Hand-over after the customer visit.

The customer supplies robot components to machine builders, who fit them into their own arms and service them themselves. They want a hollow-shaft joint actuator: one self-contained unit that turns one arm link against the next. They expect 500 a year.

**Work**
- Payload 74 kg, half a metre from the axis: 363 N m continuous, 762 N m in short peaks. Top speed 14 rpm.
- Tilting moment at the output face: 120 N m for 10,000 hours at 10 rpm, and 300 N m in an emergency stop.
- Play at the output no more than 30 arc seconds.
- With power off it holds the payload and does not lose its position. The cabinet can give a small battery feed.
- When the stop contact opens, it goes dead and holds, even if the main supply stays live.

**Fit**
- Fixed link: 145 H7 bore, M5 screws on 135 mm, twelve positions at 30 degrees. At least nine stay free for the builder. Nothing may stand outside the 145 mm.
- Moving link: flat, sixteen M5 screws on 103 mm, equally spaced. Its face lies 20 mm in front of the fixed link's.
- Length up to 165 mm, without the builder's plugs. Mass up to 7 kg.
- The builder's cables and air hose need a clear 20 mm through the middle, and must not touch anything that spins fast.
- Supply 48 V DC, 1,500 W; commands over CAN; connections at the rear.

**Surroundings**
- Factory halls up to 40 °C. Dust and drips reach the output side; the rear sits under the builder's own cover. No grease may leak at the output.
- A fitter must reach the electronics and any greased parts with hand tools.

**Cost**
- Works cost of 1,600 euros or less.

Our shop mills, turns, cuts and bends sheet, welds and prints plastics. Suppliers nearby cast, forge, mould, extrude, anodise, plate and assemble electronics, and the usual drive components can be bought.

## Design

## 363 N m inside a 145 mm cylinder

The payload weighs 74 × 9.81 = 726 N, and on half a metre that is the 363 N m. At the 762 N m peak the same lever puts 1,524 N on the output.

My first question is whether I need a gear. A frameless motor that fits the diameter, 115 mm across with a 25 mm stack, gives about 4.1 N m continuously. Direct drive would need 363 / 4.1 = 88 such stacks, 2.2 m of motor. So there is a gear.

Next, where does the motor go? A motor beside the cable passage would be the cheaper, ordinary kind. Between a 27 mm tube and the 145 mm limit there are 59 mm. Torque goes roughly with diameter squared times length, so a 59 mm motor needs a stack of 25 × (115/59)² = 95 mm. The gear takes about the first 60 mm, which leaves 10 of the 165 for belt, brake and electronics. Everything therefore sits round the bore.

For the gear, a two-stage planetary set is the cheap candidate. But 30 arc seconds at a radius of 51 mm is 0.007 mm, and all its clearances together would have to stay inside that. I take a bought size 40 strain wave set with 240 and 242 teeth. Its hat-shaped flexspline stands still and the circular spline is the output, which gives 242 / 2 = 121:1. The other way round, the output bearing would have to surround the flexspline's 127 mm pilot: 127 plus 16 for the bearing is 143, and 1 mm of housing would remain.

At an assumed 72% efficiency, the motor must give 363 / (121 × 0.72) = 4.2 N m, or 14.2 A at 0.293 N m/A. The peak needs 8.7 N m, or 29.9 A. A 25 mm stack allows 14.1 A continuously, which is 0.1 A short, and 30.2 A at the peak, which leaves no reserve. So the motor gets a 30 mm stack, with a sixth fewer turns of thicker wire. Its torque per ampere stays the same, and so does the voltage that 14 rpm needs, while the limits rise by 30 / 25 to 16.9 and 36.2 A.

## Layers round the cable bore

From the inside out: a tube of 23.5 bore and 27 outside, the gear's cam bored 30, a motor shaft of 34 by 50, the rotor to 73, the stator from 74 to 115, and a housing of 121 with a 3 mm wall. The tube is screwed to the output plate and turns with it, so the cables never meet the shaft, which runs at 14 × 121 = 1,694 rpm. A ball bearing in the rear cover steadies the tube's tail.

The shaft runs in four 50 × 65 × 7 ball bearings, a pair on each side of the rotor. The front pair is fixed. The rear pair slides under a 100 N wave spring, because housing and shaft warm up differently. The cam and the brake's disc are screwed to the shaft's ends and clamp the inner rings.

## An output bearing inside the link's bolt circle

The link's holes on 135 leave 129.5 mm inside them, so the bearing cannot be larger than that. Two thin ball bearings 20 mm apart would each see 345 / 0.02 = 17 kN in an emergency stop. I choose one crossed roller bearing, 110 × 126 × 8, with C = 7.45 kN and C0 = 15 kN. Its middle lies 29.5 mm behind the output face, so the moments there are 120 + 726 × 0.0295 = 141 N m running and 300 + 1,524 × 0.0295 = 345 N m in a stop. Running, the equivalent load is 2 × 141 / 0.118 + 726 = 3.1 kN. With a shock factor of 1.2 the life is (7.45/3.74)^(10/3) = 10 million turns, or 16,600 hours at 10 rpm. In a stop it is 7.4 kN, a static safety of 2.0.

The outer ring is clamped by a flat washer ring with 24 ears, and the inner ring by a clamp ring over a shim chosen at assembly. The clamp ring's skirt is also the track of the front lip seal. Behind it a stainless seat holds the output threads and the circular spline.

Torque crosses the flanges by friction, with degreased faces and class 12.9 screws. The fixed link's nine M5 hold 9 × 11 kN × 0.15 × 0.0675 = 1,000 N m, the moving link's sixteen 1,360, and the spline's 36 M3 at 4 kN 1,240. All exceed 762.

## Cutting from bar

At 500 a year, a die for the housings at perhaps 40,000 euros adds 40 euros a unit over two years, and every bearing seat must still be machined. So the cost aim decides for turning from bar or tube, then milling and drilling. That asks for round pieces whose related fits can be cut in one chucking. Gear housing, motor housing, clamp ring and shaft are 7075-T6, where threads and thin walls carry load. The plate, tube, brake seat, shell and cover are cheaper 6061-T6. The washer ring is flat so that it can be laser cut.

## Brake, stop and leads

On the output, a brake would have to hold 363 N m; on the fast shaft it needs 3. A bought permanent-magnet brake of 6 N m closes without power and holds 6 × 121 = 726 N m. The stop contact has its own 48 V feed, which alone supplies the brake coil and the transistors' gate drivers. When it opens, the brake closes and the bridge is dead, whatever the main supply does. But if only the main supply failed, the stop feed would hold the brake open and drop the payload. So a comparator on the board watches the main voltage, and below 36 V it cuts the brake coil without asking the controller.

A magnetic encoder sits behind the brake, and the battery feed keeps its count of turns. A second encoder on the output would see the gear's wind-up, but I leave it out for cost.

The ring-shaped drive board stands at the back, with its ports toward the rear. A soft pad leads the bridge's heat into the adapter shell. At 1,500 W the supply is 31 A, so two 20 A sockets share it at 15.6 A each. If one plug is forgotten, all 31 A would overheat the other socket. So the controller measures the current of each, and slows the joint before one passes 20 A. The motor's leads pass slots in the brake seat and notches in the shell with their plugs on, then bend round bays in the board's edge. No lead of the actuator crosses the moving joint.

## From the motor outward

Stator, shaft and bearings go into the motor housing, and the brake seat closes it. The flexspline and cam follow from the front. The gear housing, with its bearing and seat already fitted, is bolted on by three M4 while the motor turns slowly, so that the mesh centres itself. Brake, disc, plate, tube, shell, board and cover finish it. Four screws open the cover to the electronics. To reach the grease, the fitter takes off the link, cover, sleeve and tube, undoes the plate's four screws, and lifts the plate with a blade in the groove behind its rim. A nozzle can then top up the grease through the 3.5 mm gap between the seat's web and the cam. To change all of it, the joint also comes out of the fixed link, and three screws free the gear housing.

## Against the brief

- **363 and 762 N m:** to be tested. By calculation 363 takes 14.2 of the motor's 16.9 A, and 762 takes 29.9 of its 36.2 A. The transistors' heat is worked out only up to 30.2 A, so the drive has no reserve at the peak. That sum must be carried up to 36.2 A, and the gear's maker must confirm both torques for this set.
- **14 rpm:** to be tested. Together with 762 N m it would need 1,117 / 0.72 = 1,550 W at the motor's shaft, with the losses of winding and drive on top, so the joint slows at peak torque. How far, and whether 48 V is enough for 14 rpm under load, must be worked out from the winding's resistance and inductance. Whether a slower peak will do is a question for the customer.
- **Tilting:** met by calculation, 16,600 hours and a safety of 2.0. With the axis upright, the full payload tilts the output by 363 N m and the life falls to about 1,400 hours. Such a joint needs a second bearing in the arm.
- **Play:** to be tested; strain wave sets of this size are usually sold with 10 to 20 arc seconds.
- **Holding:** met with both feeds off, twice the payload's torque, though not the full peak. If only the main supply fails, the comparator closes the same brake; to be tested.
- **Position and stop:** to be tested; the circuit is planned for both, as long as the battery feed is present. Of its parts only the transistors and sockets are in the model yet; controller, drivers and comparator still need their places on the board.
- **Links:** met; nine and sixteen screws, faces 20 mm apart, nothing outside 145. The gear housing is turned to h7 for the link's bore. The motor housing is 0.4 mm smaller, so that the bore cannot push the mesh off centre. On the fixed face, the heads of my three screws would need three pockets in the builder's link, so they are sunk into the gear housing. M5 heads would leave 0.5 mm of wall outside them; M4 heads leave 1.25 mm.
- **Length and bore:** met, 152.7 of at most 165 mm and 23.5 where 20 are asked, with the tube between cables and shaft from end to end.
- **Supply and CAN:** to be tested; the sockets for both face the rear.
- **Mass:** met; I budget 5.9 kg, and adding up the pieces comes nearer 6.3, against the 7 allowed.
- **Sealing:** lip seals, O-rings and the sealed bearing in the plate close the grease room; to be tested. The tube's flange has no seal of its own, and drips could creep in there, so it is set in sealant whenever the tube goes in. The rear is open round the ports and relies on the builder's cover.
- **40 °C:** to be tested. I estimate the transistors at 57 K above the shell at 30.2 A. How far the shell itself rises above the hall, with the losses of gear, motor and bridge, has to be calculated before release.
- **Service:** met with hand tools, but the joint must be stopped where the sleeve's screw does not face the taller sockets on the board. A full change of grease means centring the mesh again with the motor turning, and changing bearings or brake means choosing shims again.
- **Cost:** not costed; prices for all pieces and the assembly must first be added up against the 1,600 euros. Pieces cut from bar, one encoder and bought gear, motor and brake serve it; a motor wound to order works against it.

Two more things go into the builder's instructions: the link faces must be degreased and their M5 screws be class 12.9, tightened to 9 N m, and both supply plugs must be in, because one socket alone is good for only 960 W.

## One lost supply must not drop the payload

One trial comes before the release: with the payload hanging and the stop feed live, the main supply is cut, and the brake must catch the load.

design.py (build123d, millimetres) builds the pieces and their assembly, and ends with product, the parts list, where each made piece names the folder of its shop programs. Its other words: bodies: what moves as one, the first standing still; joins: how the copies of a body hold; joints: a tree, each at 0 in the pose drawn; couples: gears, screws, belts and cables; cables: drawn only; order: each copy with the way it comes from, and how far; show: about six seconds of the product at work; stands: false if it is held, hung or bolted down; mounted: what a wall, door or bench holds; part_of: the larger machine; yearly: how many are made in a year; spec: the ratings, loads, sizes and flows of such a product; drives: what moves each axis; tools: tool points with their payload; unit: two parts of one bought reducer or screw; tolerances: datums, sizes and fits that matter, by piece. Part 1 of 2:

FILE: design.py
"""Hollow-shaft robot joint, 145 mm: strain wave gear 121:1, frameless motor, brake, encoder and drive."""
from collections import namedtuple
from math import atan, cos, degrees, radians, sin

from build123d import *


# Names that end in _Z are stations, measured rearward from the output face. A piece's own z runs rearward
# from its front face, and its angles run clockwise as seen from the output; the drive board's run the other way, from its rear face.
Pattern = namedtuple("Pattern", "circle count start")
Thread = namedtuple("Thread", "d pitch core clear")
Bearing = namedtuple("Bearing", "bore outside width")
Seal = namedtuple("Seal", "bore outside width")
M1_6, M2, M2_5 = Thread(1.6, 0.35, 1.25, 1.8), Thread(2, 0.4, 1.6, 2.2), Thread(2.5, 0.45, 2.05, 2.9)
M3, M4, M5 = Thread(3, 0.5, 2.5, 3.4), Thread(4, 0.7, 3.3, 4.5), Thread(5, 0.8, 4.2, 5.5)
RUN_OUT = 3  # pitches of core hole under a blind thread

# Fits, on diameter
PILOT_PLAY = 0.04  # H7/g6, off the spigot
K5 = 0.01  # the journal under the roller bearing
H7 = 0.02  # sliding seats of bought parts
CLOSE_PLAY = 0.01  # H6/h5, where a fit centres the gear's mesh or the rotor
SHELL_PLAY = 0.07  # H7/e7 at the thin shells
RIM_PLAY = 0.3  # at the brake seat's rim: the housing's neck alone centres the shell
SEAL_GRIP, PLUG_GRIP = 0.3, 0.04
RUNS_TRUE, PIN_TRUE = 0.03, 0.05  # position zones: of the pilots between roller and tail bearing, and of the flange dowel's holes
LEAD_IN, EDGE = 0.5, 0.3

# Fits along the axis
SHIM_T = 0.5  # both shims are chosen at assembly, in steps of 0.02; the race shim from 0.3 to 0.7
BRAKE_SHIM_MIN, BRAKE_SHIM_MAX = 0.4, 1.2  # it takes up the widths of all four motor bearings, and their play
CLAMP_GAP = 0.15  # under the washer ring's ears: more than the roller bearing's width tolerance of 0.12
FLOAT = 0.5  # at the sliding rings of the nose and tail bearings
SETTING = 0.3  # between faces that must not meet, whatever the stacked tolerances

# Ratings
RATIO = 121  # 240 teeth on the fixed flexspline, 242 on the circular spline
RATED_TORQUE, PEAK_TORQUE, PEAK_RPM = 363, 762, 14

# Envelope
FLANGE_D, OUTPUT_D, SEAL_D, BORE_D = 145, 113, 124, 23.5
BRIM_D = FLANGE_D - 0.4  # flexspline and motor housing stay clear of the link's bore, which centres on the gear housing alone
BODY_D, BOSS_D = 121, 62
FLANGE_Z, BRIM_Z, MOTOR_Z, BAND_END_Z = 20, 47, 50, 68
MOTOR_END_Z, COVER_Z, REAR_Z, END_Z = 101.5, 129, 149.7, 152.7
AXIS_HEIGHT = FLANGE_D / 2
FLANGE_CLOCK, OUTPUT_CLOCK = -77, 3.8

# Mounting faces: M5-6H behind 5.5 lead holes. Degreased (friction 0.15), and with class 12.9 screws at 9 N m (11 kN),
# the flange's nine open holes hold 1000 N m and the output's sixteen 1350 N m.
FLANGE_HOLES = Pattern(135, 12, 0)
FLANGE_SCREWS = FLANGE_HOLES._replace(count=3)
LINK_HOLES = [FLANGE_HOLES._replace(count=3, start=angle) for angle in (30, 60, 90)]  # the nine that stay open
FLANGE_HEAD_D, FLANGE_HEAD_DEPTH = 7.5, 4.4  # M4 heads, sunk under the face
OUTPUT_HOLES = Pattern(103, 16, 360 / 32)
PLATE_SCREWS = OUTPUT_HOLES._replace(count=4, start=0)
OUTPUT_THREAD_DEPTH = 12

# Output plate and tube
PLATE_T, PLATE_EDGE, HOLE_EDGE = 7.5, 0.4, 0.15
POCKET_W, POCKET_DEPTH, POCKET_FLARE = 9, 3.5, 3.5
TUBE_FLANGE_D, TUBE_FLANGE_T, BORE_EDGE = 40, 3, 0.8
TUBE_SCREWS = Pattern(33, 6, 12)
SINK_M2_5, SINK_M2 = 5.5, 4.4  # countersinks for ISO 7046 heads
TUBE_D, TUBE_TAIL_D, TUBE_THREAD_DEPTH = 27, 26, 4.8
SPIGOT_D, SPIGOT_END_Z, PLATE_HUB_D = 92, 16, 70
CORD, GROOVE_W = 2, 2.8  # ISO 3601 groove
PLATE_RING_D, PLATE_GROOVE_D, PLATE_GROOVE_Z = 88.5, 88.7, 11.7  # the O-ring lies inside the output bolt circle
PRY_D, PRY_W = 110.5, 1.5  # a groove behind the rim, where a blade lifts the plate off

# Bearings
# The roller bearing (C 7.45 kN, C0 15 kN) bears a tilting moment of 170 N m for 10,000 h, and 400 N m at a static safety of 2.
ROLLER, ROLLER_Z = Bearing(110, 126, 8), 25.5
NOSE, NOSE_Z = Bearing(50, 62, 6), 11.5
MAIN, FRONT_PAIR_Z, REAR_PAIR_Z = Bearing(50, 65, 7), 51.5, 102
TAIL, TAIL_Z = Bearing(45, 55, 6), 145.2
ROLLER_END_Z, NOSE_END_Z, TAIL_END_Z = ROLLER_Z + ROLLER.width, NOSE_Z + NOSE.width, TAIL_Z + TAIL.width
FRONT_PAIR_END_Z, REAR_PAIR_END_Z = FRONT_PAIR_Z + 2 * MAIN.width, REAR_PAIR_Z + 2 * MAIN.width
MAIN_STATIONS = [z + k * MAIN.width for z in (FRONT_PAIR_Z, REAR_PAIR_Z) for k in (0, 1)]
HUB_D, LIP_D, LIP_T, SHOULDER_D = 72, 61, 1.5, 54
JOURNAL_D = MAIN.bore - CLOSE_PLAY  # the inner rings slide on cold and are clamped; the warm shaft leaves them their C3 clearance
SPACER_BORE, SPACER_D, SPACER_T = 50.1, 53, 1.5
# The front pair is fixed. The rear pair's outer rings slide, and a wave spring presses them forward with 100 N.
SPRING_BORE, SPRING_D, SPRING_T, SPRING_WAVES, SPRING_ROOM, SPRING_BITE = 60, 64.5, 0.5, 5, 1.5, 0.1
SPRING_END_Z = REAR_PAIR_END_Z + SPRING_ROOM
# The tail bearing's sleeve is pinned by a screw that seats on its own head; its tip stands in a cross hole of the tube.
SLEEVE_SCREW, SLEEVE_SCREW_Z, SLEEVE_HEAD_SUNK, CROSS_HOLE_D = Pattern(TAIL.bore, 1, 0), 149, 0.3, 2.6
SLEEVE_SINK = SINK_M2_5 + 2 * SLEEVE_HEAD_SUNK

# Lip seals at both ends of the gear's grease room
OUTPUT_SEAL, SEAL_Z = Seal(OUTPUT_D, SEAL_D, 4), FLANGE_Z
SHAFT_SEAL, SHAFT_SEAL_END_Z = Seal(55, 63, 5), FRONT_PAIR_Z - LIP_T

# Output bearing's clamping
RIB_D, BRIM_PILOT_D = 122, 127
WASHER_D, WASHER_T, EAR_W, EAR_ROOT_R, SCALLOP_W = 126.4, 4, 8, 0.5, 8.8  # 85 MPa at the screws' heads under a tilting moment of 762 N m
WASHER_SCREWS, WASHER_THREAD_DEPTH, LEDGE_Z = Pattern(131, 24, 7.5), 6.6, ROLLER_END_Z - CLAMP_GAP
RACE_SHIM_BORE, SKIRT_END_Z = 110.2, ROLLER_Z - SHIM_T
SEAT_Z, SEAT_FLANGE_Z, SEAT_END_Z, SEAT_FLANGE_D = 10, 34.5, 39.5, 121
CLAMP_SCREWS, CLAMP_THREAD_DEPTH = OUTPUT_HOLES._replace(count=8, start=22.5), 6.5
HEAD_ROOM_D, HEAD_ROOM_DEPTH = 5, 3.5
DOWEL_D, DOWEL_L, DOWEL_PRESS, DOWEL_SLIP, DOWEL_DEPTH, DOWEL_ROOM = 3, 10, 2.98, 3.1, 5, 4
DOWEL_REACH = DOWEL_L - DOWEL_DEPTH + LEAD_IN  # depth of the slip hole, where no piece lies between
OUTPUT_DOWEL, OUTPUT_DOWEL_Z = OUTPUT_HOLES._replace(count=1, start=45), 4.5
FLANGE_DOWEL, FLANGE_DOWEL_Z = Pattern(137, 1, 15), 44
DOWEL_CLEAR = 3.4  # ISO 273 medium, in the flexspline's brim, which its pilot alone centres

# Size 40 strain wave set
TEETH_Z, TEETH_W, PITCH_D, WAVE = 27.5, 14, 101.6, 0.42
CAM_D, FLEX_BEARING_D, FLEX_BALLS, FLEX_BALL_D = 71.1, 98.2, 23, 9
FLEX_BORE, FLEX_WALL, DIAPHRAGM_END_Z = 99.1, 0.4, 62  # the wave bends the diaphragm to 320 MPa, in its inner blend
RETURN_D, INNER_BLEND, OUTER_BLEND = 126.5, 2, 1
BRIM_BORE, BRIM_PILOT_Z, BRIM_END_Z, BRIM_RING_D, BRIM_GROOVE_Z = 122.4, 43, 56, 124, 51
SPLINE_NOSE_D, SPLINE_END_Z = 106.5, 44.5
SEAT_WEB_BORE, SEAT_WEB_Z, SEAT_FLOOR_Z = 60, TEETH_Z - 4, TEETH_Z - 1  # the web keeps spline and roller bearing round under the teeth's thrust
SPLINE_SCREWS = Pattern(115, 36, 0)  # class 12.9 at 4 kN: they hold 1200 N m by friction
SPLINE_PIN, PIN_L, PIN_DEPTH, PIN_SLIP = SPLINE_SCREWS._replace(count=1, start=5), 8, 3, 3.2  # it only clocks; the nose centres
CAM_Z, CAM_WEB_Z, CAM_HUB_END_Z, CAM_SHAFT_END_Z, CAM_BORE = NOSE_Z + FLOAT, 40, FRONT_PAIR_Z - SPACER_T, 73, 30

# Frameless motor and its shaft
STATOR_D, STATOR_BORE, STACK_Z, STACK_L, END_TURN = 115, 74, 71, 30, 4.5
COILS, TOOTH_W, COIL_W, YOKE_BORE = 18, 6, 12.6, 104.5
ROTOR_D, ROTOR_BORE, MAGNETS, MAGNET_T = 73, 60, 16, 3
WINDING_END_Z = STACK_Z + STACK_L + END_TURN
FRONT_HUB_Z, WALL_Z, WINDING_ROOM_D = SHAFT_SEAL_END_Z - SHAFT_SEAL.width - LEAD_IN, DIAPHRAGM_END_Z + 1, 105.2
SIDE_HOLES, SIDE_HOLE_Z = Pattern(BODY_D, 8, 22.5), 80
# The brake seat is screwed into the housing's neck, behind the stator and under the shell's skirt.
NECK_D, NECK_END_Z, NECK_HEAD_SUNK = 119, 109.5, 0.15
NECK_SCREWS, NECK_SCREW_Z, NECK_SINK = Pattern(NECK_D, 8, 10), (MOTOR_END_Z + NECK_END_Z) / 2, SINK_M2_5 + 2 * NECK_HEAD_SUNK
NECK_PIN, NECK_PIN_Z, NECK_PIN_L, NECK_PIN_DEPTH, NECK_SLOT_Z = Pattern(STATOR_D, 1, 270), 107, 5, 3.2, 105
# Cam and brake disc are screwed and dowelled to the shaft's ends, and each clamps a pair of inner rings.
SHAFT_Z, SHAFT_END_Z, SHAFT_BORE = CAM_HUB_END_Z + SETTING, 125.5, 34
SHAFT_SCREWS, CAM_THREAD_DEPTH, DISC_THREAD_DEPTH = Pattern(40, 6, 0), 7, 6
SHAFT_DOWEL = SHAFT_SCREWS._replace(count=1, start=30)

# Brake
BRAKE_SEAT_Z, BRAKE_WEB_Z, BRAKE_Z = REAR_PAIR_Z, 107, 111
BRAKE_D, BRAKE_BORE, BRAKE_T, BRAKE_GAP, BRAKE_PILOT_DEPTH = 96, 60, 11.5, 0.2, 8.5
BRAKE_SCREWS = Pattern(90, 4, 45)
# The friction plate is riveted to a flat spring, and the screws clamp only that spring, between the rivets.
ARMATURE_D, ARMATURE_T, LEAF_T, LEAF_GAP, RIVET_D = 84, 5, 0.5, 0.1, 4
ARMATURE_SCREWS = Pattern(70, 3, 0)
RIVETS = ARMATURE_SCREWS._replace(start=60)
ARMATURE_Z = BRAKE_Z + BRAKE_T + BRAKE_GAP
DISC_D, DISC_HUB_D, DISC_T, DISC_Z = 79, 57, 3.5, ARMATURE_Z + ARMATURE_T
DISC_HUB_Z = REAR_PAIR_END_Z + SHIM_T  # the shim sets the brake's gap
DISC_WEB_Z, DISC_WEB_T, DISC_MOUTH_D = SHAFT_END_Z + FLOAT, 2.5, 45

# Adapter shell and encoder
SHELL_Z, SHELL_BORE, SHELL_WALL_Z, SHELL_END_Z = MOTOR_END_Z + SETTING, 105.5, 132, 135.5
SHELL_SCREWS, SHELL_THREAD_DEPTH = Pattern(110, 8, 32), 6.2
# A spring pin clocks the shell. It stands 1.5 d inside the brake seat's spigot, and enters a slot that is open to the shell's bore.
SHELL_PIN, SHELL_PIN_D, SHELL_PIN_L, SHELL_PIN_DEPTH = Pattern(109, 1, 90), 2, 8, 4
SHELL_PIN_WALL, SHELL_PIN_SLIT, SHELL_PIN_GRIP = 0.4, 0.2, 0.04  # ISO 8752, in a drilled hole H12
PIN_SLOT_W, PIN_SLOT_R, PIN_SLOT_DEPTH = 2.4, SHELL_PIN.circle / 2 + SETTING, SHELL_PIN_L - SHELL_PIN_DEPTH + LEAD_IN
RING_BORE, RING_D, RING_HOLE_D, RING_Z = 48, 57, 58.5, SHELL_WALL_Z
# The leads run back beside the brake, out round the board's edge, and into sockets that face outward on its rear side.
PHASE_ANGLES, THERMISTOR_ANGLE, BRAKE_ANGLE, ENCODER_ANGLE = (-1, -33), 179, 200, 152
PHASE_LEAD_D, PAIR_LEAD_D, FLAT_LEAD_T = 2, 1.6, 1
LEAD_R, LEAD_TURN_Z, LEAD_RIM_R = 50.3, 125, 57.5
LEAD_SLOT_R, LEAD_SLOT_W = 47.5, 10  # the leads pass seat and shell with their plugs on
LEAD_SLOTS = [(angle - 3, angle + 3) for angle in (*PHASE_ANGLES, THERMISTOR_ANGLE)]
NOTCH_ANGLES, NOTCH_R, NOTCH_W, NOTCH_Z = (*PHASE_ANGLES, THERMISTOR_ANGLE, BRAKE_ANGLE), 48, 14, COVER_Z - SETTING
READER_D, READER_T, READER_Z, READER_SCREWS = 67, 2.4, SHELL_END_Z - 1, Pattern(63, 3, ENCODER_ANGLE + 60)
SMALL_WASHER_T = 0.3

# Drive board and cover
BOARD_D, BOARD_BORE, BOARD_T, BOARD_Z = 114, 48, 1.6, 140.6
BAY_R, BAY_W, BAY_BLEND = 53.5, 12, 1.5  # in the board's edge, behind each lead's plug
POSTS, POST_D, POST_THREAD_DEPTH = Pattern(106, 4, 45), 6, 4.5
STANDOFF_L, STANDOFF_STUD, STANDOFF_Z = 5, 5, BOARD_Z + BOARD_T
BRIDGE_X, HIGH_SIDE_Y, LOW_SIDE_Y, TRANSISTOR = (-14, 0, 14), 47.5, 40, (5, 6, 1)  # as seen from the output
# The pad bears on the copper and vias between the transistors, which sink into it.
PAD_L, PAD_W, PAD_R, PAD_T, PAD_SQUEEZE = 35, 14, 2, 3, 0.4
PAD_Y = (HIGH_SIDE_Y + LOW_SIDE_Y) / 2
PAD_Z = BOARD_Z - PAD_T + PAD_SQUEEZE
COVER_BORE, COVER_HUB_D, COVER_HUB_Z, FLOOR_Z, FLOOR_D = 118, 60, 144.7, 148.2, 117.5
LUG_W, LUG_BLEND, LUG_Z = 9, 4.5, STANDOFF_Z + STANDOFF_L
COVER_HEAD_SUNK = 0.6  # so that the M2 x 4 screws engage a full diameter
COVER_SINK = SINK_M2 + 2 * COVER_HEAD_SUNK
PORT_R, WINDOW_R = 44, 2.5
Window = namedtuple("Window", "angle radial across")
WINDOWS = POWER_WINDOW, SIGNAL_WINDOW, PROGRAM_WINDOW = Window(22, 14, 17), Window(69, 19, 26), Window(110, 14, 18)
Port = namedtuple("Port", "angle radius across turn poles")
POWER_PORTS = [Port(POWER_WINDOW.angle, PORT_R, side * 3.8, 0, 2) for side in (-1, 1)]
BUS_PORT, CAN_PORT = Port(SIGNAL_WINDOW.angle, PORT_R - 4.5, 0, 90, 4), Port(SIGNAL_WINDOW.angle, PORT_R + 4.5, -5, 90, 3)
BATTERY_PORT, PROGRAM_PORT = Port(SIGNAL_WINDOW.angle, PORT_R + 4.5, 6.5, 90, 2), Port(PROGRAM_WINDOW.angle, PORT_R, 0, 90, 3)
PHASE_PORTS = [Port(angle, 31.5, 0, -90, 3) for angle in PHASE_ANGLES]
BRAKE_PORT, THERMISTOR_PORT, ENCODER_PORT = (
    Port(angle, 47, 0, -90, poles) for angle, poles in ((BRAKE_ANGLE, 2), (THERMISTOR_ANGLE, 2), (ENCODER_ANGLE, 7)))
LEAD_PORTS = [*PHASE_PORTS, BRAKE_PORT, THERMISTOR_PORT, ENCODER_PORT]
XT_PITCH, XT_HOLE = 5, 1.8  # Amass XT30
XH_PITCH, XH_HOLE, XH_ROW = 2.5, 0.95, 0.525  # JST XH
MR_PITCH, MR_HOLE, MR_W, MR_H, MR_BACK, MR_MOUTH, MR_PLUG_END = 3.5, 1.9, 11.5, 5.3, 4.2, 13.2, 20  # Amass MR30
MR_LEG_HOLE, MR_LEG_SPAN, MR_LEG_AHEAD = 1, 13, 10
GH_PITCH, GH_H, GH_MOUTH, GH_PLUG_END = 1.25, 4.2, 2.4, 5.2  # JST GH

# Half sections of the turned pieces: (diameter, station) or (diameter, station, chamfer),
# from the front face's bore, out and round.
PLATE_SECTION = [
    (TUBE_FLANGE_D, 0, EDGE), (OUTPUT_D, 0), (OUTPUT_D, PLATE_T - PRY_W, EDGE), (PRY_D, PLATE_T - PRY_W), (PRY_D, PLATE_T),
    (SPIGOT_D - PILOT_PLAY, PLATE_T), (SPIGOT_D - PILOT_PLAY, SPIGOT_END_Z, LEAD_IN), (PLATE_HUB_D, SPIGOT_END_Z),
    (PLATE_HUB_D, NOSE_END_Z, EDGE), (NOSE.outside + H7, NOSE_END_Z, LEAD_IN), (NOSE.outside + H7, NOSE_Z), (NOSE.outside - 3, NOSE_Z),
    (NOSE.outside - 3, CAM_Z - 1), (TUBE_D + 0.5, CAM_Z - 1, EDGE), (TUBE_D + 0.5, TUBE_FLANGE_T, LEAD_IN),
    (TUBE_FLANGE_D, TUBE_FLANGE_T)]
SLEEVE_Z = TAIL_Z - 1.5
TUBE_SECTION = [
    (BORE_D, 0, BORE_EDGE), (TUBE_FLANGE_D - PILOT_PLAY, 0, EDGE), (TUBE_FLANGE_D - PILOT_PLAY, TUBE_FLANGE_T, LEAD_IN),
    (TUBE_D, TUBE_FLANGE_T), (TUBE_D, SLEEVE_Z), (TUBE_TAIL_D - PILOT_PLAY, SLEEVE_Z),
    (TUBE_TAIL_D - PILOT_PLAY, END_Z, EDGE), (BORE_D, END_Z, LEAD_IN)]
SLEEVE_SECTION = [
    (TUBE_TAIL_D, SLEEVE_Z, EDGE), (TAIL.bore + 2.5, SLEEVE_Z, EDGE), (TAIL.bore + 2.5, TAIL_Z - FLOAT),
    (TAIL.bore - PILOT_PLAY, TAIL_Z - FLOAT), (TAIL.bore - PILOT_PLAY, END_Z, LEAD_IN), (TUBE_TAIL_D, END_Z, EDGE)]
CLAMP_SECTION = [
    (SPIGOT_D + 0.5, PLATE_T, LEAD_IN), (OUTPUT_D, PLATE_T, LEAD_IN), (OUTPUT_D, SKIRT_END_Z),
    (ROLLER.bore + K5 + PILOT_PLAY, SKIRT_END_Z, EDGE), (ROLLER.bore + K5 + PILOT_PLAY, SEAT_Z), (SPIGOT_D + 0.5, SEAT_Z, EDGE)]
SEAT_SECTION = [
    (SPIGOT_D, SEAT_Z, 2 * LEAD_IN), (ROLLER.bore + K5, SEAT_Z, LEAD_IN), (ROLLER.bore + K5, ROLLER_END_Z),
    (OUTPUT_D, ROLLER_END_Z), (OUTPUT_D, SEAT_FLANGE_Z), (SEAT_FLANGE_D, SEAT_FLANGE_Z, EDGE), (SEAT_FLANGE_D, SEAT_END_Z, EDGE),
    (SPLINE_NOSE_D + CLOSE_PLAY, SEAT_END_Z, LEAD_IN), (SPLINE_NOSE_D + CLOSE_PLAY, SEAT_FLOOR_Z), (SEAT_WEB_BORE, SEAT_FLOOR_Z, EDGE),
    (SEAT_WEB_BORE, SEAT_WEB_Z, EDGE), (SPIGOT_D, SEAT_WEB_Z)]
GEAR_HOUSING_SECTION = [
    (SEAL_D, FLANGE_Z, LEAD_IN), (FLANGE_D, FLANGE_Z, LEAD_IN), (FLANGE_D, BRIM_Z, EDGE), (BRIM_PILOT_D, BRIM_Z, EDGE),
    (BRIM_PILOT_D, LEDGE_Z), (ROLLER.outside + CLOSE_PLAY, LEDGE_Z - LEAD_IN), (ROLLER.outside + CLOSE_PLAY, ROLLER_Z),
    (RIB_D, ROLLER_Z), (RIB_D, SEAL_Z + OUTPUT_SEAL.width), (SEAL_D, SEAL_Z + OUTPUT_SEAL.width)]
MOTOR_HOUSING_SECTION = [
    (SHAFT_SEAL.outside, FRONT_HUB_Z, LEAD_IN), (HUB_D, FRONT_HUB_Z, LEAD_IN), (HUB_D, MOTOR_Z), (BRIM_D, MOTOR_Z, EDGE),
    (BRIM_D, BAND_END_Z, LEAD_IN), (BODY_D, BAND_END_Z), (BODY_D, MOTOR_END_Z, EDGE), (NECK_D - SHELL_PLAY, MOTOR_END_Z),
    (NECK_D - SHELL_PLAY, NECK_END_Z, EDGE), (STATOR_D + H7, NECK_END_Z, LEAD_IN), (STATOR_D + H7, STACK_Z), (WINDING_ROOM_D, STACK_Z),
    (WINDING_ROOM_D, FRONT_PAIR_END_Z), (MAIN.outside + H7, FRONT_PAIR_END_Z, LEAD_IN), (MAIN.outside + H7, FRONT_PAIR_Z),
    (LIP_D, FRONT_PAIR_Z), (LIP_D, SHAFT_SEAL_END_Z), (SHAFT_SEAL.outside, SHAFT_SEAL_END_Z)]
SHAFT_SECTION = [
    (SHAFT_BORE, SHAFT_Z, LEAD_IN), (JOURNAL_D, SHAFT_Z, LEAD_IN), (JOURNAL_D, FRONT_PAIR_END_Z),
    (SHOULDER_D, FRONT_PAIR_END_Z), (SHOULDER_D, STACK_Z - 2), (ROTOR_BORE + 4, STACK_Z - 2, EDGE), (ROTOR_BORE + 4, STACK_Z),
    (ROTOR_BORE - PILOT_PLAY, STACK_Z), (ROTOR_BORE - PILOT_PLAY, STACK_Z + STACK_L, LEAD_IN), (SHOULDER_D, STACK_Z + STACK_L),
    (SHOULDER_D, REAR_PAIR_Z), (JOURNAL_D, REAR_PAIR_Z), (JOURNAL_D, SHAFT_END_Z, LEAD_IN), (SHAFT_BORE, SHAFT_END_Z, LEAD_IN)]
BRAKE_SEAT_SECTION = [
    (MAIN.outside + H7, BRAKE_SEAT_Z, LEAD_IN), (STATOR_D + H7 - PILOT_PLAY, BRAKE_SEAT_Z, LEAD_IN),
    (STATOR_D + H7 - PILOT_PLAY, NECK_END_Z), (NECK_D - RIM_PLAY, NECK_END_Z), (NECK_D - RIM_PLAY, BRAKE_Z, EDGE), (HUB_D - PILOT_PLAY, BRAKE_Z),
    (HUB_D - PILOT_PLAY, SPRING_END_Z + LIP_T, LEAD_IN), (LIP_D, SPRING_END_Z + LIP_T, EDGE), (LIP_D, SPRING_END_Z),
    (MAIN.outside + H7, SPRING_END_Z)]
DISC_SECTION = [
    (MAIN.bore + CLOSE_PLAY, DISC_HUB_Z, LEAD_IN), (SHOULDER_D, DISC_HUB_Z), (DISC_HUB_D, DISC_HUB_Z + 1.5), (DISC_HUB_D, DISC_Z),
    (DISC_D, DISC_Z, EDGE), (DISC_D, DISC_Z + DISC_T, EDGE), (RING_BORE + 4, DISC_Z + DISC_T), (RING_BORE + 4, RING_Z),
    (RING_BORE - PILOT_PLAY, RING_Z), (RING_BORE - PILOT_PLAY, READER_Z, EDGE), (DISC_MOUTH_D, READER_Z, EDGE),
    (DISC_MOUTH_D, DISC_WEB_Z + DISC_WEB_T), (SHAFT_BORE, DISC_WEB_Z + DISC_WEB_T, EDGE), (SHAFT_BORE, DISC_WEB_Z, EDGE),
    (MAIN.bore + CLOSE_PLAY, DISC_WEB_Z)]
SHELL_SECTION = [
    (NECK_D, SHELL_Z, EDGE), (BODY_D, SHELL_Z, EDGE), (BODY_D, NOTCH_Z, EDGE), (COVER_BORE - SHELL_PLAY, NOTCH_Z),
    (COVER_BORE - SHELL_PLAY, SHELL_END_Z, LEAD_IN), (READER_D + PILOT_PLAY, SHELL_END_Z, EDGE), (READER_D + PILOT_PLAY, READER_Z),
    (RING_HOLE_D, READER_Z, EDGE), (RING_HOLE_D, SHELL_WALL_Z, EDGE), (SHELL_BORE, SHELL_WALL_Z), (SHELL_BORE, BRAKE_Z, EDGE),
    (NECK_D, BRAKE_Z)]
COVER_SECTION = [
    (COVER_BORE, COVER_Z, EDGE), (BODY_D, COVER_Z, EDGE), (BODY_D, REAR_Z, LEAD_IN), (BOSS_D, REAR_Z), (BOSS_D, END_Z, LEAD_IN),
    (TAIL.bore + 1, END_Z, EDGE), (TAIL.bore + 1, TAIL_END_Z + 0.5), (TAIL.outside - 2.5, TAIL_END_Z + 0.5),
    (TAIL.outside - 2.5, TAIL_END_Z), (TAIL.outside + H7, TAIL_END_Z), (TAIL.outside + H7, COVER_HUB_Z, LEAD_IN),
    (COVER_BORE, COVER_HUB_Z)]

REARWARD, FORWARD = (Align.CENTER, Align.CENTER, Align.MIN), (Align.CENTER, Align.CENTER, Align.MAX)
HEAD_TO_FRONT, HEAD_TO_REAR, HEAD_OUTWARD = Rot(180, 0, 0), Rot(0, 0, 0), Rot(0, 90, 0)


# Features and sketches

def corners(section):
    """A half section as (radius, z from its front face), with its chamfers drawn."""
    front = min(point[1] for point in section)
    plain = [Vector(point[0] / 2, point[1] - front) for point in section]
    points = []
    for k, here in enumerate(plain):
        if len(section[k]) == 2:
            points.append(here)
        else:
            points += [here + (other - here).normalized() * section[k][2] for other in (plain[k - 1], plain[(k + 1) % len(plain)])]
    return [(point.X, point.Y) for point in points]


def half_section(section):
    with BuildSketch(Plane.XZ) as half:
        with BuildLine():
            Polyline(*corners(section), close=True)
        make_face()
    return half.sketch


def around(pattern):
    return PolarLocations(pattern.circle / 2, pattern.count, pattern.start)


def ring(bore, outside, z, length, mode=Mode.ADD):
    with BuildSketch(Plane.XY.offset(z)) as face:
        Circle(outside / 2)
        Circle(bore / 2, mode=Mode.SUBTRACT)
    extrude(face.sketch, length, mode=mode)


def drill(pattern, d, z, depth, way=REARWARD):
    with Locations((0, 0, z)), around(pattern):
        Cylinder(d / 2, depth, align=way, mode=Mode.SUBTRACT)


def tap_blind(pattern, thread, z, depth, way=REARWARD):
    drill(pattern, thread.core, z, depth + RUN_OUT * thread.pitch, way)
    drill(pattern, thread.d, z, depth, way)


def countersink(pattern, d, z, way=REARWARD):
    with Locations((0, 0, z)), around(pattern):
        Cone(*((d / 2, 0) if way == REARWARD else (0, d / 2)), d / 2, align=way, mode=Mode.SUBTRACT)


def from_outside(pattern, z):
    """Places for radial holes, which begin on the pattern's circle."""
    return Locations(*[Pos(0, 0, z) * spot * HEAD_OUTWARD for spot in around(pattern).local_locations])


def circles(piece, d, z):
    return [edge for edge in piece.edges().filter_by(GeomType.CIRCLE) if abs(edge.radius - d / 2) + abs(edge.arc_center.Z - z) < 1e-4]


def on_circle(sketch, d):
    """The corners that features make with a circle about the axis."""
    return [v for v in sketch.vertices() if abs(Vector(v).length - d / 2) < 1e-4 and abs(v.Y) > 1e-4]


def plate_face():
    """The output face, with four screw pockets that flare out to the rim."""
    with BuildSketch() as face:
        Circle(OUTPUT_D / 2)
        with around(PLATE_SCREWS):
            SlotCenterPoint((POCKET_W, 0), (0, 0), POCKET_W, mode=Mode.SUBTRACT)
        fillet(on_circle(face, OUTPUT_D), POCKET_FLARE)
    return face.sketch


def washer_outline():
    with BuildSketch() as outline:
        Circle(WASHER_D / 2)
        with around(WASHER_SCREWS):
            SlotCenterPoint((-EAR_W, 0), (0, 0), EAR_W)
        fillet(on_circle(outline, WASHER_D), EAR_ROOT_R)
    return outline.sketch


def lead_slots():
    """The ways of the motor and thermistor leads through the brake seat."""
    with BuildSketch() as slots:
        for start, end in LEAD_SLOTS:
            SlotArc(Edge.make_circle(LEAD_SLOT_R, start_angle=start, end_angle=end), LEAD_SLOT_W)
    return slots.sketch


def lead_notches():
    """The leads' ways through the shell's back, open to its rim."""
    with BuildSketch() as notches:
        for angle in NOTCH_ANGLES:
            with PolarLocations(BODY_D / 2, 1, angle):
                SlotCenterPoint((0, 0), (BODY_D / 2 - NOTCH_R, 0), NOTCH_W)
    return notches.sketch


def pin_slot():
    """The way of the shell's pin, open to the bore."""
    with BuildSketch() as slot:
        with PolarLocations(SHELL_BORE / 2, 1, SHELL_PIN.start):
            SlotCenterPoint((0, 0), (PIN_SLOT_R - SHELL_BORE / 2, 0), PIN_SLOT_W)
    return slot.sketch


def rims(piece, openings, z):
    """The edges of these openings at that level."""
    return [edge for edge in piece.edges()
            if all(abs((edge @ t).Z - z) < 1e-4 and openings.distance_to(edge @ t - (0, 0, z)) < 1e-4 for t in (0, 0.5, 1))]


def board_outline():
    with BuildSketch() as outline:
        Circle(BOARD_D / 2)
        for port in LEAD_PORTS:
            with PolarLocations(BOARD_D / 2, 1, -port.angle):
                RectangleRounded(BOARD_D - 2 * BAY_R, BAY_W, BAY_BLEND, mode=Mode.SUBTRACT)
        Circle(BOARD_BORE / 2, mode=Mode.SUBTRACT)
    return outline.sketch


def pad_outline():
    with BuildSketch() as outline:
        RectangleRounded(PAD_L, PAD_W, PAD_R)
    return outline.sketch


def cover_floor():
    """The cover's floor between its hub, its wall and its four lugs."""
    with BuildSketch() as floor:
        Circle(FLOOR_D / 2)
        with around(POSTS):
            SlotCenterPoint((LUG_W, 0), (0, 0), LUG_W, mode=Mode.SUBTRACT)
        fillet(on_circle(floor, FLOOR_D), LUG_BLEND)
        Circle(COVER_HUB_D / 2, mode=Mode.SUBTRACT)
    return floor.sketch


def port_windows():
    with BuildSketch() as windows:
        for window in WINDOWS:
            with PolarLocations(PORT_R, 1, window.angle):
                RectangleRounded(window.radial, window.across, WINDOW_R)
    return windows.sketch


def underneath(port):
    """A port on the board's side that faces the cover."""
    return Rot(0, 0, -port.angle) * Location((port.radius, port.across, 0), (0, 0, port.turn)) * Rot(180, 0, 0)


# Made pieces

def make_output_plate():
    with BuildPart() as plate:
        revolve(half_section(PLATE_SECTION), Axis.Z)
        ring(SPIGOT_D, OUTPUT_D, 0, POCKET_DEPTH, Mode.SUBTRACT)
        with BuildSketch():
            add(plate_face())
            Circle(SPIGOT_D / 2, mode=Mode.SUBTRACT)
        extrude(amount=POCKET_DEPTH)
        chamfer(plate.faces().sort_by(Axis.Z)[0].outer_wire().edges(), PLATE_EDGE)
        ring(PLATE_GROOVE_D, SPIGOT_D, PLATE_GROOVE_Z, GROOVE_W, Mode.SUBTRACT)
        drill(OUTPUT_HOLES, M5.clear, 0, PLATE_T)
        countersink(OUTPUT_HOLES, M5.clear + 2 * HOLE_EDGE, 0)
        drill(PLATE_SCREWS, M5.clear, 0, PLATE_T)
        tap_blind(TUBE_SCREWS, M2_5, TUBE_FLANGE_T, TUBE_THREAD_DEPTH)
        drill(CLAMP_SCREWS, HEAD_ROOM_D, PLATE_T, HEAD_ROOM_DEPTH, FORWARD)
        drill(OUTPUT_DOWEL, DOWEL_SLIP, PLATE_T, DOWEL_ROOM, FORWARD)
    return plate.part


def make_output_tube():
    with BuildPart() as tube:
        revolve(half_section(TUBE_SECTION), Axis.Z)
        drill(TUBE_SCREWS, M2_5.clear, 0, TUBE_FLANGE_T)
        countersink(TUBE_SCREWS, SINK_M2_5, 0)
        with from_outside(SLEEVE_SCREW._replace(circle=TUBE_TAIL_D), SLEEVE_SCREW_Z):
            Hole(CROSS_HOLE_D / 2, TUBE_TAIL_D - BORE_D)
    return tube.part


def make_bearing_sleeve():
    with BuildPart() as sleeve:
        revolve(half_section(SLEEVE_SECTION), Axis.Z)
        with from_outside(SLEEVE_SCREW, SLEEVE_SCREW_Z - SLEEVE_Z):
            CounterSinkHole(M2_5.d / 2, SLEEVE_SINK / 2, TAIL.bore / 2, counter_sink_angle=90)
    return sleeve.part


def make_clamp_ring():
    """Its skirt is the lip seal's track, and clamps the roller bearing's inner ring through a shim."""
    web = SEAT_Z - PLATE_T
    with BuildPart() as clamp:
        revolve(half_section(CLAMP_SECTION), Axis.Z)
        drill(OUTPUT_HOLES, M5.clear, 0, web)
        drill(PLATE_SCREWS, M5.clear, 0, web)
        drill(CLAMP_SCREWS, DOWEL_SLIP, 0, web)  # close holes, for the small heads
        drill(OUTPUT_DOWEL, DOWEL_SLIP, 0, web)
    return clamp.part


def make_spline_seat():
    """Carries the circular spline in the roller bearing, and holds the output threads."""
    back = SEAT_END_Z - SEAT_Z
    with BuildPart() as seat:
        revolve(half_section(SEAT_SECTION), Axis.Z)
        tap_blind(OUTPUT_HOLES, M5, 0, OUTPUT_THREAD_DEPTH)
        tap_blind(PLATE_SCREWS, M5, 0, OUTPUT_THREAD_DEPTH)
        tap_blind(CLAMP_SCREWS, M3, 0, CLAMP_THREAD_DEPTH)
        drill(OUTPUT_DOWEL, DOWEL_PRESS, 0, DOWEL_DEPTH)
        drill(SPLINE_SCREWS, M3.d, back, SEAT_END_Z - ROLLER_END_Z, FORWARD)
        drill(SPLINE_PIN, DOWEL_PRESS, back, PIN_DEPTH, FORWARD)
    return seat.part


def make_gear_housing():
    length, ledge = BRIM_Z - FLANGE_Z, LEDGE_Z - FLANGE_Z
    with BuildPart() as housing:
        revolve(half_section(GEAR_HOUSING_SECTION), Axis.Z)
        for holes in LINK_HOLES:
            drill(holes, M5.clear, 0, length)
            countersink(holes, M5.clear + 2 * EDGE, 0)
        drill(FLANGE_SCREWS, M4.clear, 0, length)
        drill(FLANGE_SCREWS, FLANGE_HEAD_D, 0, FLANGE_HEAD_DEPTH)
        with BuildSketch(Plane.XY.offset(ledge)):
            with around(WASHER_SCREWS):
                SlotCenterPoint((-SCALLOP_W / 2, 0), (0, 0), SCALLOP_W)
        extrude(amount=length - ledge, mode=Mode.SUBTRACT)
        tap_blind(WASHER_SCREWS, M2_5, ledge, WASHER_THREAD_DEPTH, FORWARD)
        drill(FLANGE_DOWEL, DOWEL_SLIP, length, DOWEL_ROOM, FORWARD)
    return housing.part


def make_washer_ring():
    """Presses the roller bearing's outer ring against the gear housing's rib. Each ear is a strap clamp, whose tip settles on the ledge."""
    with BuildPart() as washer:
        with BuildSketch():
            add(washer_outline())
            Circle(RIB_D / 2, mode=Mode.SUBTRACT)
        extrude(amount=WASHER_T)
        drill(WASHER_SCREWS, M2_5.clear, 0, WASHER_T)
    return washer.part


def make_motor_housing():
    face = MOTOR_Z - FRONT_HUB_Z
    with BuildPart() as housing:
        revolve(half_section(MOTOR_HOUSING_SECTION), Axis.Z)
        ring(HUB_D, BRIM_PILOT_D, face, WALL_Z - MOTOR_Z, Mode.SUBTRACT)
        chamfer(circles(housing, BRIM_PILOT_D, face), LEAD_IN)
        for holes in LINK_HOLES:
            drill(holes, M5.d, face, BAND_END_Z - MOTOR_Z)
        drill(FLANGE_SCREWS, M4.d, face, BAND_END_Z - MOTOR_Z)
        drill(FLANGE_DOWEL, DOWEL_PRESS, face, DOWEL_DEPTH)
        with from_outside(SIDE_HOLES, SIDE_HOLE_Z - FRONT_HUB_Z):
            Hole(M3.d / 2, BODY_D - STATOR_D)
        with from_outside(NECK_SCREWS, NECK_SCREW_Z - FRONT_HUB_Z):
            CounterSinkHole(M2_5.clear / 2, NECK_SINK / 2, NECK_D - STATOR_D, counter_sink_angle=90)
        with BuildSketch(Plane.XY.offset(NECK_SLOT_Z - FRONT_HUB_Z)):
            with around(NECK_PIN):
                Rectangle(BODY_D - STATOR_D, DOWEL_SLIP)
        extrude(amount=NECK_END_Z - NECK_SLOT_Z, mode=Mode.SUBTRACT)
    return housing.part


def make_motor_shaft():
    length = SHAFT_END_Z - SHAFT_Z
    with BuildPart() as shaft:
        revolve(half_section(SHAFT_SECTION), Axis.Z)
        tap_blind(SHAFT_SCREWS, M3, 0, CAM_THREAD_DEPTH)
        drill(SHAFT_DOWEL, DOWEL_PRESS, 0, DOWEL_DEPTH)
        tap_blind(SHAFT_SCREWS, M2_5, length, DISC_THREAD_DEPTH, FORWARD)
        drill(SHAFT_DOWEL, DOWEL_PRESS, length, DOWEL_DEPTH, FORWARD)
    return shaft.part


def make_brake_seat():
    """The motor's rear shield: it holds the rear bearings, the brake and the adapter shell."""
    web, back = BRAKE_WEB_Z - BRAKE_SEAT_Z, BRAKE_Z - BRAKE_SEAT_Z
    with BuildPart() as seat:
        revolve(half_section(BRAKE_SEAT_SECTION), Axis.Z)
        ring(HUB_D, WINDING_ROOM_D, 0, web, Mode.SUBTRACT)
        extrude(lead_slots(), back, mode=Mode.SUBTRACT)
        chamfer(rims(seat, lead_slots(), back), EDGE)
        drill(BRAKE_SCREWS, M2_5.d, web, back - web)
        tap_blind(SHELL_SCREWS, M2_5, back, SHELL_THREAD_DEPTH, FORWARD)
        drill(SHELL_PIN, SHELL_PIN_D, back, SHELL_PIN_DEPTH, FORWARD)
        with from_outside(NECK_SCREWS._replace(circle=STATOR_D), NECK_SCREW_Z - BRAKE_SEAT_Z):
            Hole(M2_5.d / 2, STATOR_D - WINDING_ROOM_D)
        with from_outside(NECK_PIN, NECK_PIN_Z - BRAKE_SEAT_Z):
            Hole(DOWEL_PRESS / 2, NECK_PIN_DEPTH)
    return seat.part


def make_brake_disc():
    """Carries the brake's armature and the encoder's ring."""
    face, web = DISC_Z - DISC_HUB_Z, DISC_WEB_Z - DISC_HUB_Z
    with BuildPart() as disc:
        revolve(half_section(DISC_SECTION), Axis.Z)
        drill(ARMATURE_SCREWS, M2_5.d, face, DISC_T)
        drill(RIVETS, HEAD_ROOM_D, face, DISC_T)
        drill(SHAFT_SCREWS, M2_5.clear, web, DISC_WEB_T)
        drill(SHAFT_DOWEL, DOWEL_SLIP, web, DISC_WEB_T)
    return disc.part


def make_adapter_shell():
    """Surrounds the brake. Its back carries the encoder reader, the board's posts and the transistors' heat sink."""
    foot, back = BRAKE_Z - SHELL_Z, SHELL_END_Z - SHELL_Z
    with BuildPart() as shell:
        revolve(half_section(SHELL_SECTION), Axis.Z)
        with Locations((0, 0, back)), around(POSTS):
            Cylinder(POST_D / 2, BOARD_Z - SHELL_END_Z, align=REARWARD)
        with BuildSketch(Plane.XY.offset(back)):
            with Locations((0, -PAD_Y)):
                add(pad_outline())
        extrude(amount=PAD_Z - SHELL_END_Z)
        with BuildSketch(Plane.XY.offset(NOTCH_Z - SHELL_Z)):
            add(lead_notches())
        extrude(amount=SHELL_END_Z - NOTCH_Z, mode=Mode.SUBTRACT)
        chamfer(rims(shell, lead_notches(), back), EDGE)
        drill(SHELL_SCREWS, M2_5.clear, foot, back - foot)
        with BuildSketch(Plane.XY.offset(foot)):
            add(pin_slot())
        extrude(amount=PIN_SLOT_DEPTH, mode=Mode.SUBTRACT)
        chamfer(rims(shell, pin_slot(), foot), EDGE)
        drill(READER_SCREWS, M1_6.d, READER_Z - SHELL_Z, READER_Z - SHELL_WALL_Z, FORWARD)
        tap_blind(POSTS, M2, BOARD_Z - SHELL_Z, POST_THREAD_DEPTH, FORWARD)
    return shell.part


def make_rear_cover():
    back = REAR_Z - COVER_Z
    with BuildPart() as cover:
        revolve(half_section(COVER_SECTION), Axis.Z)
        ring(COVER_HUB_D, FLOOR_D, COVER_HUB_Z - COVER_Z, LUG_Z - COVER_HUB_Z, Mode.SUBTRACT)
        with BuildSketch(Plane.XY.offset(LUG_Z - COVER_Z)):
            add(cover_floor())
        extrude(amount=FLOOR_Z - LUG_Z, mode=Mode.SUBTRACT)
        extrude(port_windows(), back, mode=Mode.SUBTRACT)
        drill(POSTS, M2.clear, back, REAR_Z - LUG_Z, FORWARD)
        countersink(POSTS, COVER_SINK, back, FORWARD)
    return cover.part


def make_drive_board():
    with BuildPart() as board:
        extrude(board_outline(), BOARD_T)
        drill(POSTS, M2.clear, 0, BOARD_T)
        for port in PHASE_PORTS:
            with Locations(underneath(port)), GridLocations(MR_PITCH, 0, port.poles, 1):
                Hole(MR_HOLE / 2)
            with Locations(underneath(port) * Pos(0, -MR_LEG_AHEAD)), GridLocations(MR_LEG_SPAN, 0, 2, 1):
                Hole(MR_LEG_HOLE / 2)
        for port in POWER_PORTS:
            with Locations(underneath(port)), GridLocations(XT_PITCH, 0, port.poles, 1):
                Hole(XT_HOLE / 2)
        for port in (BUS_PORT, CAN_PORT, BATTERY_PORT, PROGRAM_PORT):
            with Locations(underneath(port) * Pos(0, XH_ROW)), GridLocations(XH_PITCH, 0, port.poles, 1):
                Hole(XH_HOLE / 2)
    return board.part


def make_thermal_pad():
    with BuildPart() as pad:
        extrude(pad_outline(), PAD_T)
    return pad.part


# Bought gear set, motor, brake and encoder

def make_circular_spline():
    flange, flange_t = SEAT_END_Z - TEETH_Z, SPLINE_END_Z - SEAT_END_Z
    with BuildPart() as spline:  # the teeth of both splines are bands at their pitch circle
        revolve(half_section([
            (PITCH_D + 0.1, TEETH_Z), (SPLINE_NOSE_D, TEETH_Z, LEAD_IN), (SPLINE_NOSE_D, SEAT_END_Z), (SEAT_FLANGE_D, SEAT_END_Z, EDGE),
            (SEAT_FLANGE_D, SPLINE_END_Z, EDGE), (PITCH_D + 0.1, SPLINE_END_Z, 2 * LEAD_IN)]), Axis.Z)
        drill(SPLINE_SCREWS, M3.clear, flange, flange_t)
        drill(SPLINE_PIN, PIN_SLIP, flange, flange_t)
        countersink(SPLINE_PIN, PIN_SLIP + 2 * EDGE, flange)
    return spline.part


def make_flexspline():
    """Hat type: toothed band, wall, diaphragm, and a return wall to the brim, which yields with the diaphragm."""
    front_pilot, rear_pilot, band_end = BRIM_PILOT_D - PILOT_PLAY, BRIM_PILOT_D - H7, TEETH_Z + TEETH_W + 1.5
    wall_d, return_bore, back = FLEX_BEARING_D + 2 * FLEX_WALL, RETURN_D - 2 * FLEX_WALL, DIAPHRAGM_END_Z - TEETH_Z
    with BuildPart() as flexspline:  # the cam bends its mouth oval; that is drawn round, at the size that the wave sweeps
        revolve(half_section([
            (FLEX_BORE, TEETH_Z), (PITCH_D - 0.1, TEETH_Z, EDGE), (PITCH_D - 0.1, TEETH_Z + TEETH_W), (FLEX_BORE + 2 * FLEX_WALL, band_end),
            (wall_d, DIAPHRAGM_END_Z - FLEX_WALL), (return_bore, DIAPHRAGM_END_Z - FLEX_WALL), (return_bore, BRIM_END_Z + 0.5),
            (BRIM_BORE, BRIM_END_Z - 1), (BRIM_BORE, BRIM_PILOT_Z, EDGE), (front_pilot, BRIM_PILOT_Z, LEAD_IN), (front_pilot, BRIM_Z),
            (BRIM_D, BRIM_Z, EDGE), (BRIM_D, MOTOR_Z, EDGE), (rear_pilot, MOTOR_Z), (rear_pilot, BRIM_END_Z),
            (RETURN_D, BRIM_END_Z + 0.5), (RETURN_D, DIAPHRAGM_END_Z), (FLEX_BEARING_D, DIAPHRAGM_END_Z), (FLEX_BORE, band_end)]), Axis.Z)
        for inside, outside, blend in ((wall_d, FLEX_BEARING_D, INNER_BLEND), (return_bore, RETURN_D, OUTER_BLEND)):
            fillet(circles(flexspline, inside, back - FLEX_WALL), blend)
            fillet(circles(flexspline, outside, back), blend + FLEX_WALL)
        ring(BRIM_RING_D, BRIM_PILOT_D, BRIM_GROOVE_Z - TEETH_Z, GROOVE_W, Mode.SUBTRACT)
        drill(FLANGE_HOLES, M5.clear, BRIM_Z - TEETH_Z, MOTOR_Z - BRIM_Z)
        drill(FLANGE_DOWEL, DOWEL_CLEAR, BRIM_Z - TEETH_Z, MOTOR_Z - BRIM_Z)
    return flexspline.part


def oval(d, mode=Mode.ADD):
    Ellipse(d / 2 + WAVE, d / 2 - WAVE, mode=mode)


def make_wave_generator():
    """The elliptical cam on its hollow shaft; the hub behind it is the shaft seal's track."""
    mouth_d, shoulder, spigot_d, hub_end = NOSE.bore - 4, CAM_Z + NOSE.width, SHAFT_BORE - CLOSE_PLAY, CAM_HUB_END_Z - CAM_Z
    with BuildPart() as cam:
        revolve(half_section([
            (mouth_d, CAM_Z, EDGE), (NOSE.bore - H7, CAM_Z, LEAD_IN), (NOSE.bore - H7, shoulder), (SPACER_D, shoulder),
            (SPACER_D, CAM_WEB_Z), (SHAFT_SEAL.bore, CAM_WEB_Z), (SHAFT_SEAL.bore, CAM_HUB_END_Z, 2 * LEAD_IN), (spigot_d, CAM_HUB_END_Z),
            (spigot_d, CAM_SHAFT_END_Z, LEAD_IN), (CAM_BORE, CAM_SHAFT_END_Z), (CAM_BORE, CAM_WEB_Z, LEAD_IN), (mouth_d, CAM_WEB_Z)]), Axis.Z)
        with BuildSketch(Plane.XY.offset(TEETH_Z - CAM_Z)):
            oval(CAM_D)
            Circle(NOSE.bore / 2, mode=Mode.SUBTRACT)
        extrude(amount=TEETH_W)
        drill(SHAFT_SCREWS, M3.clear, hub_end, CAM_HUB_END_Z - CAM_WEB_Z, FORWARD)
        drill(SHAFT_DOWEL, DOWEL_SLIP, hub_end, DOWEL_REACH, FORWARD)
    return cam.part


def make_flexible_bearing():
    race, track_r = 2.6, (CAM_D + FLEX_BEARING_D) / 4
    track = Edge.make_ellipse(track_r + WAVE, track_r - WAVE, Plane.XY.offset(TEETH_W / 2))
    with BuildPart() as bearing:
        with BuildSketch():
            oval(FLEX_BEARING_D)
            oval(FLEX_BEARING_D - 2 * race, Mode.SUBTRACT)
            oval(CAM_D + 2 * race)
            oval(CAM_D, Mode.SUBTRACT)
        extrude(amount=TEETH_W)
        with Locations(*[track @ ((k + 0.5) / FLEX_BALLS) for k in range(FLEX_BALLS)]):
            Sphere(FLEX_BALL_D / 2)
    return bearing.part

def make_stator():
    with BuildPart() as stator:
        ring(YOKE_BORE, STATOR_D, 0, STACK_L)
        chamfer(stator.edges().filter_by(GeomType.CIRCLE).group_by(SortBy.RADIUS)[-1], EDGE)
        with BuildSketch():
            Circle(STATOR_BORE / 2 + 1.5)
            with PolarLocations((STATOR_BORE + YOKE_BORE) / 4, COILS):
                Rectangle((STATOR_D - STATOR_BORE) / 2, TOOTH_W)
            Circle(STATOR_BORE / 2, mode=Mode.SUBTRACT)
            with PolarLocations(STATOR_BORE / 2, COILS, 180 / COILS):
                Rectangle(TOOTH_W, 2, mode=Mode.SUBTRACT)
        extrude(amount=STACK_L)
    return stator.part


def make_winding():
    """A coil round each tooth, and the ring at the rear that joins them."""
    length = STACK_L + 2 * END_TURN
    with BuildPart() as coil:
        with BuildSketch(Plane.YZ):
            RectangleRounded(COIL_W, length, END_TURN)
            Rectangle(TOOTH_W, STACK_L, mode=Mode.SUBTRACT)
        extrude(amount=12.5)
    with BuildPart() as winding:
        ring(2 * LEAD_R - 3.2, 2 * LEAD_R + 3.2, length - 1.5, 1.8)
        with Locations((0, 0, length / 2)), PolarLocations(STATOR_BORE / 2 + 2, COILS):
            add(coil.part)
    return winding.part


def make_rotor():
    with BuildPart() as rotor:
        ring(ROTOR_BORE, ROTOR_D, 0, STACK_L)
        chamfer(rotor.edges().filter_by(GeomType.CIRCLE).group_by(SortBy.RADIUS)[0], LEAD_IN)
        with PolarLocations(ROTOR_D / 2, MAGNETS, 180 / MAGNETS):
            Box(2 * MAGNET_T, 2, STACK_L, align=REARWARD, mode=Mode.SUBTRACT)
    return rotor.part


def make_brake_body():
    with BuildPart() as body:
        revolve(half_section([
            (HUB_D, 0, LEAD_IN), (BRAKE_D, 0, EDGE), (BRAKE_D, BRAKE_T, EDGE), (BRAKE_BORE, BRAKE_T),
            (BRAKE_BORE, BRAKE_PILOT_DEPTH), (HUB_D, BRAKE_PILOT_DEPTH)]), Axis.Z)
        ring(ARMATURE_D - 10, ARMATURE_D - 6, BRAKE_T - 0.5, 0.5, Mode.SUBTRACT)  # the gap between the poles
        drill(BRAKE_SCREWS, M2_5.clear, 0, BRAKE_T)
    return body.part


def make_brake_armature():
    """As released. Without power the magnet draws the friction plate forward, and the flat spring bends between rivets and screws."""
    leaf = ARMATURE_T - LEAF_T
    with BuildPart() as armature:
        ring(BRAKE_BORE, ARMATURE_D, 0, leaf - LEAF_GAP)
        drill(ARMATURE_SCREWS, HEAD_ROOM_D, 0, leaf)
        with around(RIVETS):
            Cylinder(RIVET_D / 2, ARMATURE_T + 1, align=REARWARD)
        ring(DISC_HUB_D + 0.1, DISC_D, leaf, LEAF_T)  # centred on the disc's hub
        drill(ARMATURE_SCREWS, M2_5.clear, leaf, LEAF_T)
    return armature.part


def make_encoder_ring():
    with BuildPart() as magnet:
        revolve(half_section([(RING_BORE, RING_Z, EDGE), (RING_D, RING_Z), (RING_D, READER_Z), (RING_BORE, READER_Z)]), Axis.Z)
    return magnet.part


def make_encoder_reader():
    foot = READER_T / 2
    with BuildPart() as reader:
        ring(RING_BORE, READER_D, foot, READER_T - foot)
        ring(RING_HOLE_D, READER_D, 0, foot)  # its pilot in the shell
        with Locations((0, 0, foot)), PolarLocations((RING_BORE + RING_D) / 4, 1, ENCODER_ANGLE):
            Box(4, 4, foot - 0.4, align=FORWARD)  # the sensor, 0.4 off the ring
        with Locations((0, 0, READER_T)), PolarLocations(READER_D / 2 - 2.5, 1, ENCODER_ANGLE):
            Box(4, 10, FLAT_LEAD_T, align=REARWARD)  # the lead's terminal
        drill(READER_SCREWS, M1_6.clear, 0, READER_T)
    return reader.part


# Bought bearings, seals and fasteners

def make_roller_inner_ring():
    pitch_d, middle = (ROLLER.bore + ROLLER.outside) / 2, ROLLER.width / 2
    with BuildPart() as inner:
        revolve(half_section([
            (ROLLER.bore, 0, LEAD_IN), (pitch_d - 2, 0), (pitch_d - 2, middle - 1.6), (pitch_d - 5.2, middle),
            (pitch_d - 2, middle + 1.6), (pitch_d - 2, ROLLER.width), (ROLLER.bore, ROLLER.width, LEAD_IN)]), Axis.Z)
    return inner.part


def make_roller_outer_ring():
    pitch_d, middle = (ROLLER.bore + ROLLER.outside) / 2, ROLLER.width / 2
    with BuildPart() as outer:  # with the crossed rollers as one band
        revolve(half_section([
            (pitch_d + 2, 0), (ROLLER.outside, 0, LEAD_IN), (ROLLER.outside, ROLLER.width, LEAD_IN), (pitch_d + 2, ROLLER.width),
            (pitch_d + 2, middle + 1.55), (pitch_d, middle + 2.55), (pitch_d - 5.1, middle), (pitch_d, middle - 2.55),
            (pitch_d + 2, middle - 1.55)]), Axis.Z)
    return outer.part


def ball_track(size):
    """A thin ball bearing's pitch diameter, ball diameter and ring thickness."""
    height = (size.outside - size.bore) / 2
    return size.bore + height, 0.55 * height, 0.3 * height


def make_inner_ring(size):
    pitch_d, ball, race = ball_track(size)
    with BuildPart() as inner:
        ring(size.bore, size.bore + 2 * race, 0, size.width)
        chamfer(inner.edges().filter_by(GeomType.CIRCLE).group_by(SortBy.RADIUS)[0], EDGE)
        with Locations((0, 0, size.width / 2)):
            Torus(pitch_d / 2, ball / 2 + 0.03, mode=Mode.SUBTRACT)
    return inner.part


def make_outer_ring(size):
    pitch_d, ball, race = ball_track(size)
    with BuildPart() as outer:  # with its two shields or seals, and the balls as one band
        ring(size.outside - 2 * race, size.outside, 0, size.width)
        chamfer(outer.edges().filter_by(GeomType.CIRCLE).group_by(SortBy.RADIUS)[-1], EDGE)
        with Locations((0, 0, size.width / 2)):
            Torus(pitch_d / 2, ball / 2)
        for z in (0.4, size.width - 0.7):
            ring(size.bore + 2 * race + 0.4, size.outside - race, z, 0.3)
    return outer.part


def make_spacer(bore, outside, thickness):
    with BuildPart() as spacer:
        ring(bore, outside, 0, thickness)
    return spacer.part


def make_wave_spring():
    """Its crests are drawn a little into the faces that they press."""
    rise = SPRING_ROOM + 2 * SPRING_BITE - SPRING_T
    with BuildPart() as wave:
        for phase in range(0, 361, 30):
            with BuildSketch(Plane.XZ.rotated((0, 0, phase / SPRING_WAVES))):
                with Locations((SPRING_BORE / 2, rise * (1 - cos(radians(phase))) / 2)):
                    Rectangle((SPRING_D - SPRING_BORE) / 2, SPRING_T, align=Align.MIN)
        loft()
    with BuildPart() as spring:
        with PolarLocations(0, SPRING_WAVES):
            add(wave.part)
    return spring.part


def make_lip_seal(size):
    """Its closed side is at z = 0, and its lip points to the grease."""
    bore, outside, width = size
    with BuildPart() as seal:
        revolve(half_section([
            (bore + 0.6, 0), (outside + SEAL_GRIP, 0, EDGE), (outside + SEAL_GRIP, width, EDGE), (outside - 2.5, width), (outside - 2.5, 1.2),
            (bore + 3.5, 1.2), (bore + 2.5, width - 0.5), (bore + 1, width - 0.5), (bore - 0.4, width - 1.3)]), Axis.Z)
    return seal.part


def make_o_ring(bore):
    with BuildPart() as o_ring:
        Torus((bore + CORD) / 2, CORD / 2)
    return o_ring.part
